Server makers need a socket that holds one DDR4 memory module upright on a motherboard and connects all 288 of its pads. Machines place and solder it along with the board's other surface-mounted parts, and it stays there for the board's life. Technicians swap modules by hand, without tools and with little finger room. The socket must therefore lock the module in, and must also free it from the contacts when it is unlatched. A module turned end for end must not go in. Sockets stand side by side, so nothing may exceed the body's width.

| Need | Target or limit |
|---|---|
| Volume | 5 million a year |
| Factory cost | 0.80 USD at most |
| Body on the board (standard outline) | 142 × 6.5 mm at most |
| Height over board, closed | 23 mm at most |
| Reach past the body, opened | 12 mm at most |
| Mass, for the placing nozzle | 10 g at most |
| Module | 133.35 mm long, 1.4 ± 0.1 mm thick; key notch 1.5 mm wide, 5.575 mm off centre; side notches 2.1 mm deep, 14.6 to 17.6 mm above the lower edge; that edge is 0.5 mm higher at the ends |
| Slot (standard) | 133.75 × 1.58 mm, seat 2.4 mm over board at most |
| Board | 1.6 or 2.4 mm thick; 144 pads a side at 0.85 mm pitch; three 2.45 mm holes, 63.4 and 75.44 mm apart |
| Pressing a module in | 107 N at most |
| Held by contacts alone | 20 N at least |
| Pull on a locked module | 90 N |
| Thumb force to unlock | 44 N at most |
| Thumb load once fully unlocked | 34 N |
| Each contact | 0.75 A, 10 mΩ at most, 25 insertions |
| Solder feet | level within 0.10 mm |
| Service; soldering | −55 to +85 °C; 260 °C peak |
| Flammability | UL 94 V-0 |

## Design

### What 288 springs may press

Two limits pull against each other. The contacts alone must hold the module with 20 N. At a low friction coefficient of 0.17, that asks for 20 / (288 × 0.17) = 0.41 N each. Pressing the module in may take 107 N, and that force grows with the same springs. I aim for 0.45 N on a 1.4 mm module.

The free gap between opposite crests is 0.94 mm, so a 1.4 mm module moves each crest by 0.23 mm. At an estimated 1.95 N/mm that gives 0.45 N. Modules of 1.3 and 1.5 mm give 0.35 and 0.55 N.

### A contact without a bend

The usual choice is a strip bent into a spring. A bend error of 1° over a 4 mm beam moves the crest by 0.07 mm. That changes the force by 0.14 N, about a third of the aim. The foot's level would also depend on bends.

I blank the contact flat instead, from 0.25 mm phosphor bronze, and stand it edge-on across the slot. The die then sets both the gap and the foot, and nothing springs back. A progressive die also suits 1,440 million contacts a year and the price. Nickel covers the contact, with gold on the crest for wear and tin on the tail for solder.

The bar's top is only 6 mm over the board, so the spring starts below the bar, in an arm about 0.35 mm deep, and then climbs the passage. The beam tapers to 0.20 mm at the waist and the tip to 0.12 mm. The tip hides 0.1 mm behind the slot's wall and under a lip, so an entering module cannot stub it.

A post 1.7 mm long, with two barbs, holds the contact in a blind slit. The barbs cut 0.07 and 0.04 mm into the side wall, which is 0.8 mm thick there, and not into the thin ribs between contacts.

### A bar that is mostly holes

At 0.85 mm pitch, a passage of 0.44 mm leaves ribs of 0.41 mm. The housing is PPS with 40% glass. It melts at about 280 °C, above the soldering peak, and reaches V-0. Liquid crystal polymer would fill these ribs more easily, but it costs more per kilogram, so the cost aim decides for PPS. To help the melt, the ribs span only about 1 mm between a central spine and the side wall.

The mould is gated at both ends, so the flows knit in the bar and not in a tower. Passages and slits open downward, and the slot opens upward, all with a straight pull.

The slot's floor is 2.3 mm over the board. A key 1.35 mm wide stands 5.575 mm off centre; a reversed module has its notch 11.15 mm away and stops on the key. Standoffs 0.8 mm high keep room for solder. The bar also rests on the contacts' shoulders, which share the 107 N at about 0.4 N each.

### Two latches, and who carries the pull

One latch and a fixed hook would be cheaper. But it would lift the module at one end only, and the contacts at the other end would still grip. With two latches, a pull at the module's middle puts 45 N on each.

Each latch is a single lever of PPS-GF40, pivoted 69.1 mm from the centre and 6.7 mm up. Its nose enters the module's side notch by 1.8 mm. The module can rise 0.35 mm before the nose stops it, and the crests then still bear on its pads.

The obvious path for the pull is through the pivot stubs. They reach only 0.13 mm under their seats' roofs, because the stiff, brittle tower walls must spring apart to let them in. Bearing there would be 45 / (2 × 0.13 × 1.6) = 108 MPa. So I add a heel that hooks under a ledge in the tower's floor. It sits 0.07 mm below the ledge, while the stubs have 0.1 mm of play, so the heel takes the load first. With the stubs centred, the round behind the heel's flat meets the ledge's tip first. Taken as a plain cantilever loaded there, the ledge sees 45 × 0.27 / (2.8 × 0.50² / 6) = 104 MPa at 0.27 mm from its tip, where it is 0.50 mm deep. A pull at one end of the module could double that to 208 MPa, against about 160 MPa for the resin.

### Staying shut, staying open

The nose lies inward of the heel, so a pull also turns the latch outward, with about 45 × 2.3 = 104 N·mm, and the slope of the heel's round adds to that. Detent bumps on the neck resist this. Their outer faces are steep, at 45°. Their inner faces are shallow, at 15°, so the descending module can close the latch. The bumps spread each wall by 0.12 mm. Shut, they sit in the channels that led the stubs in; open, they lie outside the walls and keep the latch open.

A swing of 34° takes the head 9.4 mm past the body. The leg then lands flat on a sloping roof in the tower. A thumb of 34 N presses it there with about 34 × 13.3 / 4.3 = 105 N, so the leg is deepest at the pivot and has a 1.3 mm radius in its throat.

### Lifting the module clear

A toe under each end of the module rises 2.5 mm. The crests touch 2.3 mm above the module's edge, so they let go. For a thumb that pushes square to the lever, the advantage is about 4 at the start and 2.7 at the end. With thick modules and a friction coefficient of 0.3, each toe lifts 288 × 0.55 × 0.3 / 2 = 24 N, which costs that thumb at most 9 N. Pressing square to the sloping pad, with a lever of only 8 mm, takes about 15 N.

### Round seats without side slides

Side slides for the pivot seats would take up room between cavities and add cost. Instead, an inner core from above passes an outer core from below in each wall. Together they leave a round 1.8 mm seat. The latch is moulded across its thickness, parted on its middle plane, so stubs, bumps and head recesses all lie along the pull.

### Onto the board

Three forks, blanked from 0.4 mm phosphor bronze and tinned, hold the feet in the paste. They are 2.58 mm wide at the bulge, so each leg closes by about 0.08 mm in a 2.45 mm hole through the thicker board, and by about 0.04 mm at the lower edge of the thinner one. Stepped tangs with barbs press into slits in the housing.

The slot leaves a vacuum nozzle nothing to hold, so a 30 × 5.5 mm film bridges it, to be peeled off after soldering. I choose PET tape for price, and that choice has a flaw, given below.

### Order of assembly

Contacts go in from below, each pushed by its base until its shoulder seats; then the three locks. Each latch enters from the end, tilted 7° so that its heel passes the ledge, is pushed down until the stubs snap home, and is then swung shut. Contact gaps, shorts and the level of the feet are checked before the film goes on.

### Check against the brief

- **Volume:** every piece is moulded or blanked, with no side slides and no formed contacts. Output is to be tested on the line.
- **Cost:** not costed; material, plating, moulding and assembly must be added up against the 0.80 USD before release. Flat contacts, PPS and the straight-pull mould serve it; a film that survives soldering adds to it.
- **Body:** drawn at exactly 142 × 6.5 mm, so not yet met with tolerances. Housing and contact tails must be drawn smaller by their spread in production, which has to be worked out. The shut latch heads overhang each end by 3.4 mm above the board and are narrower than the body.
- **Height:** met, 20.3 mm.
- **Open latches:** met, 9.4 mm past the body.
- **Mass:** met, 7.5 g.
- **Module, slot and board fits:** met; the seat is 2.3 mm up. The forks suit both board thicknesses.
- **Pressing in:** to be tested; estimated at 40 to 95 N.
- **Held by contacts alone:** missed on the thinnest module at low friction, 288 × 0.35 × 0.17 = 17 N. A 1.4 mm module gives 22 N. The die must blank the gap at 0.88 mm instead, which gives 288 × 0.41 × 0.17 = 20 N. That brings pressing in to about 105 N and each toe's lift to 26 N, so holding and pressing in both have almost nothing in hand and must be tested. A 1.5 mm module would then stress the beam most just below its waist, where it is 0.26 mm deep, at about 6 × 0.60 × 2.47 / (0.25 × 0.26²) = 526 MPa, close to the yield of spring-temper CuSn4. Any set, or slackening at 85 °C, takes the hold below 20 N, so the beam must be reshaped for less stress at the same force.
- **Latched pull:** missed for a pull at one end of the module; to be tested for one at its middle. It relies on the detents as well as the heel. Only 0.27 mm of wall parts the heel's room from the board lock's slit, and only 0.5 mm of floor covers that slit. A pull at one end of the module could put nearly all 90 N on one latch, and its ledge would then probably break. The ledge and the floor behind it must be thicker, and the detents must withstand a turn of at least 90 × 2.3 = 207 N·mm. The sizes have to be worked out; they will take room from the latch's leg or the lock's tang, and raise the thumb force to unlock, and perhaps the force to press a module in, which has almost nothing in hand.
- **Opening a latch:** to be tested; estimated at 15 to 22 N to pass the detents, plus up to about 16 N, with the narrower contact gap, to lift a thick module in the same stroke. The sum must be redone for the stronger detents.
- **Thumb on an open latch:** to be tested.
- **Contact current, resistance and wear:** to be tested; estimated at 7 mΩ for the bronze alone. The touching faces and the solder must fit in the other 3 mΩ.
- **Level feet:** to be tested. The die sets each foot, but warp of the long bar adds to the error.
- **Service temperature:** to be tested. The tower walls flex at an estimated 60 to 80 MPa at each stroke, and at 120 MPa once at assembly.
- **Soldering:** missed by the film, since PET melts at about 255 °C. The film must be polyimide tape of the same outline, at a higher price. The housing and latches have only about 20 °C in hand, to be tested.
- **Flammability:** to be tested. The resin of housing and latches reaches V-0, but that rating depends on thickness, and the housing has walls of only about 0.2 mm. The film is gone in service.

The model that follows still has the weak ledges and detents, the wide contact gap and the PET film. All three hold up its release, because each misses a need in your brief. So do the contact's beam, until it is reshaped, and the body, until it is drawn smaller.

design.py (build123d, millimetres) builds the pieces and their assembly, and ends with product, the parts list, where each made piece names the folder of its shop programs. Its other words: bodies: what moves as one, the first standing still; joins: how the copies of a body hold; joints: a tree, each at 0 in the pose drawn; holds_by: the pair that keeps a setting, or hand, or load; stops: copies that meet at the end of a range; order: each copy with the way it comes from, and how far; show: about six seconds of the product at work; stands: false if it is held, hung or bolted down; mounted: what a wall, door or bench holds; part_of: the larger machine; yearly: how many are made in a year; spec: the ratings, loads, sizes and flows of such a product; turn: leaves its place by turning; tools: tool points with their payload.

FILE: design.py
from math import cos, radians, sin, tan

from build123d import *


# The pieces are built as they stand on the motherboard: x along the slot, z up from the board's face.
DRAFT = 0.5

# Card slot and footprint to JEDEC SO-017, for a DDR4 module to MO-309 (133.35 x 31.25 x 1.4)
SLOT_L, SLOT_W, SEAT_Z = 133.75, 1.58, 2.3  # the standard's seat is 2.4 high at most
KEY_X, KEY_W, KEY_TOP, KEY_CHAMFER = -5.575, 1.35, 5.8, 0.3
MOUTH, FUNNEL = 0.2, 0.5  # lead-ins of the slot and of the guide grooves
PITCH, END_PIN_X, LONG_FIELD, SHORT_FIELD = 0.85, 63.325, 77, 67
PIN_X = [END_PIN_X - i * PITCH for i in range(LONG_FIELD)] + [i * PITCH - END_PIN_X for i in range(SHORT_FIELD)]
LOCK_END_X, LOCK_SHORT_SPAN = 69.42, 63.4  # board holes of 2.45, 63.4 and 75.44 apart
LOCK_X = [-LOCK_END_X, LOCK_SHORT_SPAN - LOCK_END_X, LOCK_END_X]

# Housing
UNDER_Z, BAR_TOP, BAR_W = 0.8, 6.0, 5.6
TOWER_W, BASE_IN, BLEND, END_X, WALL_TOP = 6.5, 63.9, 0.3, 71.0, 11.1
COLUMN_IN, COLUMN_OUT, COLUMN_TOP, COLUMN_CHAMFER = 65.0, 67.8, 14.1, 0.5
STANDOFF_IN, STANDOFF_OUT, STANDOFF_RAMP, STANDOFF_W = 64.5, 66.8, 1.2, 1.5
MID_STANDOFF_X, MID_STANDOFF_L, MID_STANDOFF_W = -3.9, 3.4, 3.6
RIB_X = 66.1  # the guide groove narrows here to the slot's width, and steadies the module
POCKET_W, FLOOR_Z, FLOOR_R = 2.9, 2.5, 0.7
LEDGE_X, LEDGE_Z, LEDGE_TIP, LEDGE_DEPTH, LEDGE_RAMP = 68.25, 1.5, 0.25, 0.7, 43  # the shut latch's heel hooks under it
ROOM_IN, ROOM_W, ROOF_END, END_WALL_Z = 64.05, 3.3, 64.9, 11.6  # room for the latch's leg
CHIMNEY = [(65.9, 8.7), (65.7, 5.4)]  # the leg comes down here when the latch is fitted
SPLIT_W = 0.8  # parts the groove's end wall, so that the tower's halves can spring
PIVOT_X, PIVOT_Z, BORE_D = 69.1, 6.7, 1.8
BORE_Y = 2.3  # where the inner and the outer channel of a pivot bore meet
CHANNEL_LEAN = 3  # the mould's halves shut on each other along the outer channel's edges
PASSAGE_W, PASSAGE_BACK, SPINE_W, LIP_Y, LIP_Z = 0.44, 1.47, 0.86, 1.05, 5.6  # leaves shallow ribs that fill from the side wall and the spine
POST_MOUTH, PLAY = 0.06, 0.01  # lead-in and side play of a post's slit

# Contact, blanked flat: the die sets its gap and the level of its foot, and no bend springs back
STRIP_T, TAIL_Y, TAIL_H, FOOT_Y, EDGE_R = 0.25, 3.25, 0.2, 2.25, 0.1
POST_IN, POST_OUT, POST_TOP, POST_LEAD = 1.68, 1.98, 2.5, 0.3
BARBS, BARB_L = [(1.2, 0.07), (1.8, 0.04)], 0.35  # height and bite; they cut into the side wall, not into the ribs
BASE_Z, ARM_TOP, ARM_W, ARM_R, ELBOW_Y, ELBOW_R, ELBOW_W = 0.2, 0.58, 0.32, 0.3, 0.22, 0.8, 0.5
BEAM_W, WAIST_Z, WAIST_R, TIP_Z, TIP_W = 0.2, 2.8, 2, 5.5, 0.12  # the tip tapers, to stay clear of the passage's back
CREST_GAP, CREST_Z, CREST_R, LEAN, LEAD_IN = 0.94, 4.7, 1.0, 22, 35

# Latch, about its pivot; +x points away from the module
SWING = 34
LATCH_TILT, LATCH_DROP = 7, 5.3  # it goes in from the end, tilted so that its heel passes the ledge, and then this far down
NECK_W, NECK_IN, NECK_OUT, NECK_R = 2.8, -1.3, 1.5, 2.0
HEAD_W, HEAD_Z, HEAD_R, PAD_R = 5.6, 9.9, 0.4, 4
NOSE_X, NOSE_Z, NOSE_ROOT, NOSE_R = -4.2, 10.55, -1.4, 0.3  # enters the MO-309 side notch: 2.1 deep, 14.6 to 17.6 over the seat
PAD_TOP, PAD_LOW = (4.4, 13.7), (1.1, 12.3)
HEAD_CORNERS = [(4.4, HEAD_Z), (5.3, 12.3), PAD_TOP, PAD_LOW, (-3.2, 12.4), (NOSE_X, 11.4)]
RECESS, RECESS_DEPTH = [(-1.2, 10.7), (3.8, 10.7), (4.4, 12.2), (4.1, 12.7), (1.2, 11.5), (-1.2, 11.5)], 2.0
RIBS, RIB_D, RIB_PITCH = 3, 0.4, 0.7  # grip on the thumb pad
HUB_OUT, LEG_IN, LEG_X, LEG_OUT, LEG_Z, LEG_R = 1.9, -2.6, -1.2, -1.0, -6.2, 0.3
HEEL_X, HEEL_Z = -0.22, LEDGE_Z - PIVOT_Z - 0.07  # meets the ledge before the stubs meet their seats' roofs
HEEL_LEAD, HEEL_RAMP = 0.15, 35  # lead-in, which draws the heel under the ledge wherever the stubs lie in their seats
TOE_X, TOE_Z, TOE_W, TOE_R, THROAT_R = -3.6, -3.8, 1.2, 0.2, 1.3  # lifts the module, and stands higher than its seated edge by the stubs' play
TOE = [(LEG_X, TOE_Z), (TOE_X, TOE_Z), (-1.9, LEG_Z), (LEG_X, LEG_Z)]
# Corners (x, z, radius) of throat, stop face, heel and back; the latch is deepest at the pivot
LEG = [(NECK_IN, 0, 0), (LEG_X, TOE_Z, THROAT_R), (LEG_IN, TOE_Z, 0), (LEG_IN, -5.0, LEG_R), (-1.8, LEG_Z, LEG_R),
       (HEEL_X, LEG_Z, LEG_R), (HEEL_X, HEEL_Z - HEEL_LEAD, 0), (HEEL_X - HEEL_LEAD / tan(radians(HEEL_RAMP)), HEEL_Z, 0),
       (LEG_OUT, HEEL_Z, LEG_R), (LEG_OUT, -4.8, LEG_R),
       (HUB_OUT, -2.2, NECK_R), (HUB_OUT, 1.5, NECK_R), (NECK_OUT, 4.6, NECK_R), (NECK_OUT, HEAD_Z, NECK_R)]
STUB_D, STUB_SNAP, STUB_RAMP = 1.6, 0.13, 0.3  # a light snap, which the stiff tower bears: the heel, not the stubs, takes a pull
BUMP_X, BUMP_Z, BUMP_W, BUMP_CREST, BUMP_H = 0.65, 3.95, 0.7, 0.3, 0.26  # detent; spreads each wall by 0.12
HOLD_RAMP, CLOSE_RAMP = 45, 15  # its steep face holds the latch shut, its shallow one lets the module close it

# Board lock
LOCK_T, LOCK_TIP_Z, LOCK_R = 0.4, -4.0, 0.15
TANG_W, TANG_UPPER_W, TANG_STEP_Z, TANG_TOP, TANG_BITE, TANG_BARB = 3.0, 2.7, 1.5, 2.0, 0.06, 0.3
TANG_STEPS = [(TANG_W, UNDER_Z, TANG_STEP_Z), (TANG_UPPER_W, TANG_STEP_Z, TANG_TOP)]
FORK_W, BULGE_W, BULGE_Z, FORK_TIP_W = 2.25, 2.58, -2.3, 2.1  # presses on the wall of a 2.45 hole, in a board 1.6 or 2.4 thick
FORK_GAP, FORK_ROOT_Z, FORK_R, LEG_W, SHOULDER_R = 1.4, 1.1, 0.6, 0.33, 0.3

# Pick-up film for the placing nozzle; it is peeled off after soldering
FILM_L, FILM_W, FILM_T, FILM_R = 30, 5.5, 0.1, 0.5

UNDERSIDE = Plane.XY.offset(UNDER_Z)
HALF_TURNS = [Rot(0, 0, 0), Rot(0, 0, 180)]
PINS = [Pos(x, 0, 0) * row for row in HALF_TURNS for x in PIN_X]


def upright(builder):
    """The faces that lie along the housing's pull."""
    return builder.faces().filter_by(lambda face: abs(face.normal_at().Z) < 1e-6)


def plate(outline, thickness):
    """A flat blank across the slot, from its corners (y, z, radius)."""
    with BuildPart() as blank:
        with BuildSketch(Plane.YZ) as profile:
            Polygon(*[(y, z) for y, z, _ in outline], align=None)
            for y, z, radius in outline:
                if radius:
                    fillet(profile.vertices().sort_by_distance((y, z))[0], radius)
        extrude(amount=thickness / 2, both=True)
    return blank.part


def card_slot():
    """The slot and its guide grooves in the columns, with their lead-ins."""
    with BuildPart() as slot:
        for length, level in ((2 * RIB_X, (SEAT_Z + BAR_TOP) / 2), (SLOT_L, END_WALL_Z)):
            with BuildSketch(Plane.XY.offset(SEAT_Z)):
                Rectangle(length, SLOT_W)
                offset(amount=(SEAT_Z - level) * tan(radians(DRAFT)))
            extrude(amount=COLUMN_TOP, taper=-DRAFT)
        with BuildSketch(Plane.XY.offset(END_WALL_Z)):
            Rectangle(2 * COLUMN_OUT, SPLIT_W)
        extrude(amount=COLUMN_TOP - END_WALL_Z, taper=-DRAFT)
        for top, length, lead in ((BAR_TOP, 2 * ROOM_IN, MOUTH), (COLUMN_TOP, SLOT_L, FUNNEL)):
            with BuildSketch(Plane.XY.offset(top - lead)):
                Rectangle(length, SLOT_W)
            extrude(amount=1.5 * lead, taper=-45)
    return slot.part


def bore_channels(to_z, lean, keep):
    """Channels from the pivot to to_z. An inner one upward and an outer one downward leave a round bore in each wall."""
    radius = BORE_D / 2
    flare = radius + abs(to_z - PIVOT_Z) * tan(radians(lean))
    with BuildPart() as channels:
        with BuildSketch(Plane.XZ):
            with BuildLine():
                Polyline((PIVOT_X - radius, PIVOT_Z), (PIVOT_X - flare, to_z), (PIVOT_X + flare, to_z), (PIVOT_X + radius, PIVOT_Z), close=True)
            make_face()
            with Locations((PIVOT_X, PIVOT_Z)):
                Circle(radius)
        extrude(amount=TOWER_W, dir=(0, 1, 0))
        split(bisect_by=Plane((0, BORE_Y, PIVOT_Z), z_dir=Vector(0, -1, 0).rotate(Axis.X, -DRAFT)), keep=keep)
        mirror(about=Plane.XZ)
    return channels.part


def latch_pocket():
    """Open to the top and to the end. Its channels lead the stubs in, and then hold the detent bumps."""
    run = END_X - LEDGE_X
    with BuildPart() as ramp:
        with BuildSketch(Plane.XZ):
            Polygon((COLUMN_OUT, LEDGE_Z + LEDGE_TIP), (LEDGE_X, LEDGE_Z + LEDGE_TIP), (END_X, LEDGE_Z + LEDGE_TIP + run * tan(radians(LEDGE_RAMP))),
                    (END_X, COLUMN_TOP), (COLUMN_OUT, COLUMN_TOP), align=None)
        extrude(amount=POCKET_W / 2, both=True)
        draft(upright(ramp), UNDERSIDE, -DRAFT)
    with BuildPart() as pocket:
        with BuildSketch(Plane.XZ):
            Polygon((COLUMN_OUT, FLOOR_Z), (END_X, FLOOR_Z), (END_X, COLUMN_TOP), (COLUMN_OUT, COLUMN_TOP), align=None)
        extrude(amount=POCKET_W / 2, both=True)
        draft(upright(pocket), UNDERSIDE, -DRAFT)
        fillet(pocket.edges().filter_by(Axis.X).group_by(Axis.Z)[0], FLOOR_R)
        add(ramp.part)
        add(bore_channels(COLUMN_TOP, DRAFT, Keep.TOP))
    return pocket.part


def leg_room():
    """Open to the underside. The open latch's leg lands flat on its sloping roof."""
    roof = [(x, PIVOT_Z + ((x - PIVOT_X) * cos(radians(SWING)) - LEG_IN) / sin(radians(SWING))) for x in (ROOF_END, ROOM_IN)]
    with BuildPart() as room:
        with BuildSketch(Plane.XZ):
            Polygon((ROOM_IN, 0), (LEDGE_X + LEDGE_DEPTH, 0), (LEDGE_X + LEDGE_DEPTH, LEDGE_Z), (LEDGE_X, LEDGE_Z),
                    (COLUMN_OUT, END_WALL_Z), (SLOT_L / 2, END_WALL_Z), *CHIMNEY, *roof, align=None)
        extrude(amount=ROOM_W / 2, both=True)
        draft(upright(room), UNDERSIDE, DRAFT)
        add(bore_channels(0, CHANNEL_LEAN, Keep.BOTTOM))
    return room.part


def passage():
    """One contact's rooms: one for its beam, open to the card slot and, behind a lip, to the top; and a blind slit for its post."""
    edge = [(STRIP_T / 2 + POST_MOUTH, UNDER_Z), ((STRIP_T + PLAY) / 2, UNDER_Z + POST_LEAD), ((STRIP_T + PLAY) / 2, POST_TOP + EDGE_R)]
    with BuildPart() as room:
        with BuildSketch(Plane.YZ):
            Polygon((SPINE_W / 2, UNDER_Z), (PASSAGE_BACK, UNDER_Z), (PASSAGE_BACK, BAR_TOP), (LIP_Y, BAR_TOP), (LIP_Y, LIP_Z), (SPINE_W / 2, LIP_Z), align=None)
        extrude(amount=PASSAGE_W / 2, both=True)
        draft(upright(room), UNDERSIDE, DRAFT)
        with BuildSketch(Plane.XZ.offset(-POST_IN)):
            Polygon(*edge, *[(-x, z) for x, z in reversed(edge)], align=None)
        extrude(amount=POST_OUT - POST_IN, dir=(0, 1, 0))
    return room.part


def lock_slit():
    """Stepped like the tang, so that each pair of barbs cuts its own track."""
    with BuildPart() as slit:
        for width, foot, top in TANG_STEPS:
            with BuildSketch(Plane.XY.offset(foot)):
                Rectangle(LOCK_T, width)
            extrude(amount=top - foot)
    return slit.part


def make_housing(pins=PINS):
    with BuildPart() as housing:
        # Bar and towers
        with BuildSketch(UNDERSIDE):
            Rectangle(2 * BASE_IN, BAR_W)
        extrude(amount=BAR_TOP - UNDER_Z)
        with BuildSketch(Plane.XZ):
            Polygon((BASE_IN, UNDER_Z), (END_X, UNDER_Z), (END_X, WALL_TOP), (COLUMN_OUT, WALL_TOP), (COLUMN_OUT, COLUMN_TOP),
                    (COLUMN_IN, COLUMN_TOP), (COLUMN_IN, BAR_TOP), (BASE_IN, BAR_TOP), align=None)
            mirror(about=Plane.YZ)
        extrude(amount=TOWER_W / 2, both=True)
        draft(upright(housing), UNDERSIDE, DRAFT)
        for x, size in ((BASE_IN, BLEND), (COLUMN_IN, COLUMN_CHAMFER)):
            corners = housing.edges().filter_by(lambda edge: abs(abs(edge.center().X) - x) < 0.1 and abs(edge.center().Y) > TOWER_W / 2 - 0.1)
            chamfer(corners, size)
        chamfer(housing.edges().group_by(Axis.Z)[-1].filter_by(Axis.Y).filter_by(lambda edge: abs(edge.center().X) < RIB_X), COLUMN_CHAMFER)
        # Standoffs
        with BuildSketch(Plane.XZ.offset(TOWER_W / 2), Plane.XZ.offset(STANDOFF_W - TOWER_W / 2)):
            Polygon((BASE_IN + BLEND, UNDER_Z), (STANDOFF_IN, 0), (STANDOFF_OUT, 0), (STANDOFF_OUT + STANDOFF_RAMP, UNDER_Z), align=None)
            mirror(about=Plane.YZ)
        extrude(amount=STANDOFF_W, dir=(0, 1, 0))
        with BuildSketch(UNDERSIDE):
            with Locations((MID_STANDOFF_X, 0)):
                Rectangle(MID_STANDOFF_L, MID_STANDOFF_W)
        extrude(amount=-UNDER_Z, taper=10)
        # Slot and key
        add(card_slot(), mode=Mode.SUBTRACT)
        with BuildSketch(Plane.XZ) as key:
            with Locations((KEY_X, SEAT_Z)):
                Trapezoid(KEY_W, KEY_TOP - SEAT_Z, 90 - DRAFT, align=(Align.CENTER, Align.MIN))
            chamfer(key.vertices().group_by(Axis.Y)[-1], KEY_CHAMFER)
        extrude(amount=SLOT_W, both=True)
        # Rooms for latches, board locks and contacts
        with Locations(HALF_TURNS):
            add(latch_pocket(), mode=Mode.SUBTRACT)
            add(leg_room(), mode=Mode.SUBTRACT)
        with Locations([(x, 0) for x in LOCK_X]):
            add(lock_slit(), mode=Mode.SUBTRACT)
        if pins:
            with Locations(pins):
                add(passage(), mode=Mode.SUBTRACT)
    return housing.part


def contact_sides():
    """The contact's outer and inner edge as corners (y, z, radius), each from the base to the tip."""
    lean, lead_in = radians(LEAN), radians(LEAD_IN)
    crest_y = CREST_GAP / 2 + CREST_R * (1 - cos((lead_in - lean) / 2) / cos((lead_in + lean) / 2))
    waist_y = crest_y + (CREST_Z - WAIST_Z) * tan(lean)
    tip_y = crest_y + (TIP_Z - CREST_Z) * tan(lead_in)
    tail = [(POST_OUT, BASE_Z, EDGE_R), (FOOT_Y, 0, EDGE_R), (TAIL_Y, 0, 0), (TAIL_Y, TAIL_H, EDGE_R), (FOOT_Y + TAIL_H, TAIL_H, EDGE_R),
            (FOOT_Y, UNDER_Z, 0), (POST_OUT, UNDER_Z, 0)]
    barbs = [corner for z, bite in BARBS for corner in ((POST_OUT, z, 0), (POST_OUT + bite, z, 0), (POST_OUT, z + BARB_L, 0))]
    post = [(POST_OUT - POST_MOUTH, POST_TOP, EDGE_R), (POST_IN + POST_MOUTH, POST_TOP, EDGE_R), (POST_IN, POST_TOP - POST_LEAD, 0)]
    back = [(POST_IN, ARM_TOP, ARM_R), (ELBOW_Y + ELBOW_W, ARM_TOP, ELBOW_R - ARM_W), (waist_y + BEAM_W / cos(lean), WAIST_Z, WAIST_R + BEAM_W),
            (crest_y + BEAM_W / cos(lead_in), CREST_Z, CREST_R - BEAM_W), (tip_y + TIP_W * cos(lead_in), TIP_Z - TIP_W * sin(lead_in), EDGE_R)]
    front = [(POST_IN, BASE_Z, 0), (ELBOW_Y, ARM_TOP - ARM_W, ELBOW_R), (waist_y, WAIST_Z, WAIST_R), (crest_y, CREST_Z, CREST_R), (tip_y, TIP_Z, 0)]
    return tail + barbs + post + back, front


def make_contact():
    """Drawn free: a module 1.4 thick presses each crest 0.23 outward, with 0.45 N. The spring runs from the post, under the housing,
    and up the passage; its tip hides under the lip. The contact is pressed in by its base, under the post, until its shoulder seats."""
    outer, inner = contact_sides()
    return plate(outer + inner[::-1], STRIP_T)


def make_latch():
    flare = NECK_OUT + NECK_R + 0.2
    down_pad = (Vector(PAD_LOW) - Vector(PAD_TOP)).normalized()
    side = Plane.XZ.offset(NECK_W / 2)
    hold, close = (BUMP_H / tan(radians(ramp)) for ramp in (HOLD_RAMP, CLOSE_RAMP))
    stub_y = BORE_Y + STUB_SNAP
    with BuildPart() as latch:
        # One half, from the parting plane outward. Head: nose, ribbed thumb pad, and a recess in the side
        with BuildSketch(Plane.XZ) as head:
            Polygon((NOSE_X, NOSE_Z), (NOSE_ROOT, NOSE_Z), (NOSE_ROOT, HEAD_Z), *HEAD_CORNERS, align=None)
            fillet(head.vertices().filter_by(lambda corner: abs(corner.Y - NOSE_Z) < 0.01), NOSE_R)
            for corner in HEAD_CORNERS:
                fillet(head.vertices().sort_by_distance(corner)[0], PAD_R if corner == PAD_LOW else HEAD_R)
        extrude(amount=HEAD_W / 2, taper=DRAFT)
        fillet(latch.faces().sort_by(Axis.Y)[0].edges(), HEAD_R / 2)
        with BuildSketch(Plane.XZ):
            with Locations([Vector(PAD_TOP) + down_pad * RIB_PITCH * (i + 1) for i in range(RIBS)]):
                Circle(RIB_D / 2)
        extrude(amount=HEAD_W / 2 - HEAD_R, taper=DRAFT)
        with BuildSketch(Plane.XZ.offset(HEAD_W / 2)) as recess:
            Polygon(*RECESS, align=None)
            fillet(recess.vertices(), HEAD_R / 2)
        extrude(amount=-RECESS_DEPTH, taper=DRAFT, mode=Mode.SUBTRACT)
        # Neck and leg with its heel; shut, the neck leans on the guide column
        with BuildSketch(Plane.XZ) as neck:
            Polygon(*[(x, z) for x, z, _ in LEG], (flare, HEAD_Z), (flare, NOSE_Z), (NOSE_ROOT, NOSE_Z), (NOSE_ROOT, COLUMN_TOP - PIVOT_Z), align=None)
            for x, z, radius in LEG:
                if radius:
                    fillet(neck.vertices().sort_by_distance((x, z))[0], radius)
        extrude(amount=NECK_W / 2, taper=DRAFT)
        # Toe
        with BuildSketch(Plane.XZ) as toe:
            Polygon(*TOE, align=None)
            fillet(toe.vertices().sort_by(Axis.X)[:2], TOE_R)
        extrude(amount=TOE_W / 2, taper=DRAFT)
        # Pivot stub with its lead-in
        with BuildSketch(side):
            Circle(STUB_D / 2)
        extrude(amount=stub_y - NECK_W / 2)
        with BuildSketch(Plane.YZ):
            Polygon((-stub_y, 0), (-stub_y, -STUB_D / 2), (STUB_RAMP - stub_y, -STUB_D / 2), align=None)
        extrude(amount=STUB_D, both=True, mode=Mode.SUBTRACT)
        # Detent bump
        with BuildSketch(side):
            with Locations((BUMP_X + (hold - close) / 2, BUMP_Z)):
                Rectangle(hold + BUMP_CREST + close, BUMP_W + BUMP_CREST)
        with BuildSketch(side.offset(BUMP_H)):
            with Locations((BUMP_X, BUMP_Z)):
                Rectangle(BUMP_CREST, BUMP_W)
        loft()
        mirror(about=Plane.XZ)
    return latch.part


# Half of the board lock's outline, (y, z, corner radius): root of the fork, tapered leg, and the tang's barbed steps
LOCK_EDGE = [(FORK_GAP / 2, FORK_ROOT_Z, FORK_R), (BULGE_W / 2 - LEG_W, BULGE_Z, FORK_R), (FORK_TIP_W / 2 - LEG_W, LOCK_TIP_Z, LOCK_R),
             (FORK_TIP_W / 2, LOCK_TIP_Z, LOCK_R), (BULGE_W / 2, BULGE_Z, FORK_R), (FORK_W / 2, UNDER_Z, SHOULDER_R)]

for width, foot, top in TANG_STEPS:
    LOCK_EDGE += [(width / 2, foot, 0), (width / 2, top - TANG_BARB, 0), (width / 2 + TANG_BITE, top - TANG_BARB, 0), (width / 2 - TANG_BITE, top, 0)]
LOCK_OUTLINE = LOCK_EDGE + [(-y, z, radius) for y, z, radius in reversed(LOCK_EDGE)]


def make_board_lock():
    """Pressed in by the root of its fork, until the tang's top seats."""
    return plate(LOCK_OUTLINE, LOCK_T)


def make_film():
    with BuildPart() as film:
        with BuildSketch():
            RectangleRounded(FILM_L, FILM_W, FILM_R)
        extrude(amount=FILM_T)
    return film.part


LYING = Pos(0, 0, TOWER_W / 2) * Rot(90, 0, 0)
PIVOTS = [LYING * end * Pos(PIVOT_X, 0, PIVOT_Z) for end in HALF_TURNS]

if __name__ == "__main__":
    housing, contact, latch, lock, film = make_housing(), make_contact(), make_latch(), make_board_lock(), make_film()
    assembly = Compound(children=[
        LYING * housing,  # Housing-1
        *[LYING * place * contact for place in PINS],  # Contact
        *[pivot * latch for pivot in PIVOTS],  # Latch
        *[LYING * Pos(x, 0, 0) * lock for x in LOCK_X],  # Board lock
        LYING * Pos(0, 0, BAR_TOP) * film,  # Film-1
    ])

CONTACTS = [f"Contact-{i + 1}" for i in range(len(PINS))]
LOCKS = [f"Board lock-{i + 1}" for i in range(len(LOCK_X))]
LATCHES = [("right latch", "Latch-1", 1), ("left latch", "Latch-2", -1)]

product = {
    "name": "DDR4 DIMM socket, vertical, 288 contacts, surface mount",
    "yearly": 5_000_000,
    "pieces": {
        "Housing": {"folder": "housing", "material": "PPS-GF40", "finish": "black plastic"},
        # CuSn4, spring temper. Nickel all over, gold on the crest, and tin on the tail only
        "Contact": {"folder": "contact", "material": "phosphor bronze", "finish": "tin"},
        "Latch": {"folder": "latch", "material": "PPS-GF40", "finish": "#ece4c6 plastic"},
        "Board lock": {"folder": "board_lock", "material": "phosphor bronze", "finish": "tin"},
        "Film": {"folder": "film", "material": "PET", "finish": "#8c7a70 plastic"},
    },
    "bodies": {"socket": ["Housing-1"], **{name: [copy] for name, copy, _ in LATCHES}},
    "joins": [
        *[[copy, "Housing-1", "press"] for copy in CONTACTS + LOCKS],
        *[[copy, "Housing-1", "snap"] for _, copy, _ in LATCHES],  # the tower's halves spring apart for stubs and bumps; drawn rigid
        ["Film-1", "Housing-1", "glue"],  # it only sticks, and is peeled off before a module goes in
    ],
    "joints": [{"name": name, "type": "hinge", "on": "socket", "moves": name, "at": list(pivot.position), "axis": [0, 0, way],
                "range": [0, SWING], "holds_by": [copy, "Housing-1"]} for (name, copy, way), pivot in zip(LATCHES, PIVOTS)],
    "stops": [{"joint": name, "at": at, "between": [copy, "Housing-1"]} for name, copy, _ in LATCHES for at in (0, SWING)],
    "order": [
        {"put": ["Housing-1"]},
        {"put": CONTACTS, "from": [0, 1, 0], "travel": BAR_TOP},  # a stitcher cuts each off its carrier and presses it home
        {"put": LOCKS, "from": [0, 1, 0], "travel": 3},
        *[{"put": [copy], "turn": {"at": list(pivot.position), "axis": [0, 0, way], "angle": LATCH_TILT},
           "path": [[0, -LATCH_DROP, 0], [way * 10, 0, 0]]} for (_, copy, way), pivot in zip(LATCHES, PIVOTS)],
        {"put": ["Film-1"], "from": [0, -1, 0], "travel": 15},
    ],
    "show": [
        {"move": {"left latch": SWING}, "seconds": 1.2},
        {"move": {"right latch": SWING}, "seconds": 1.2},
        {"move": {"left latch": 0, "right latch": 0}, "seconds": 1.2},
        {"move": {"left latch": SWING, "right latch": SWING}, "seconds": 1.2},
        {"move": {"left latch": 0, "right latch": 0}, "seconds": 1.2},
    ],
    "stands": False,
    "mounted": LOCKS,  # the board also carries the standoffs and every soldered tail
    "part_of": "server motherboard",
    "spec": {
        "size": [149, None, TOWER_W], "grams": 7.5, "volts": 29.9, "celsius": [-55, 85],
        "mates": [["Housing-1", "DIMM socket, JEDEC SO-017"], ["Board lock-1", "board footprint, JEDEC SO-017"]],
        # The module is swapped, with both latches open; the socket stays soldered
        "swap": {"pull": [0, -1, 0], "grip": "Latch-1", "release": "right latch", "tools": False},
        "amps": {"Contact-1": 0.75},  # every contact has this rating
        "loads": [
            *[{"joint": name, "newtons": 34} for name, _, _ in LATCHES],  # a thumb, against the stop
            *[{"on": copy, "newtons": 45, "way": [0, -1, 0], "at": [way * (SLOT_L / 2 - 0.5), -PIVOT_Z - NOSE_Z, TOWER_W / 2]}
              for _, copy, way in LATCHES],  # a pull on the latched module
            {"on": "Housing-1", "newtons": 107, "way": [0, 1, 0], "at": [0, -SEAT_Z, TOWER_W / 2]},  # pressing it in, along the whole seat
        ],
    },
}
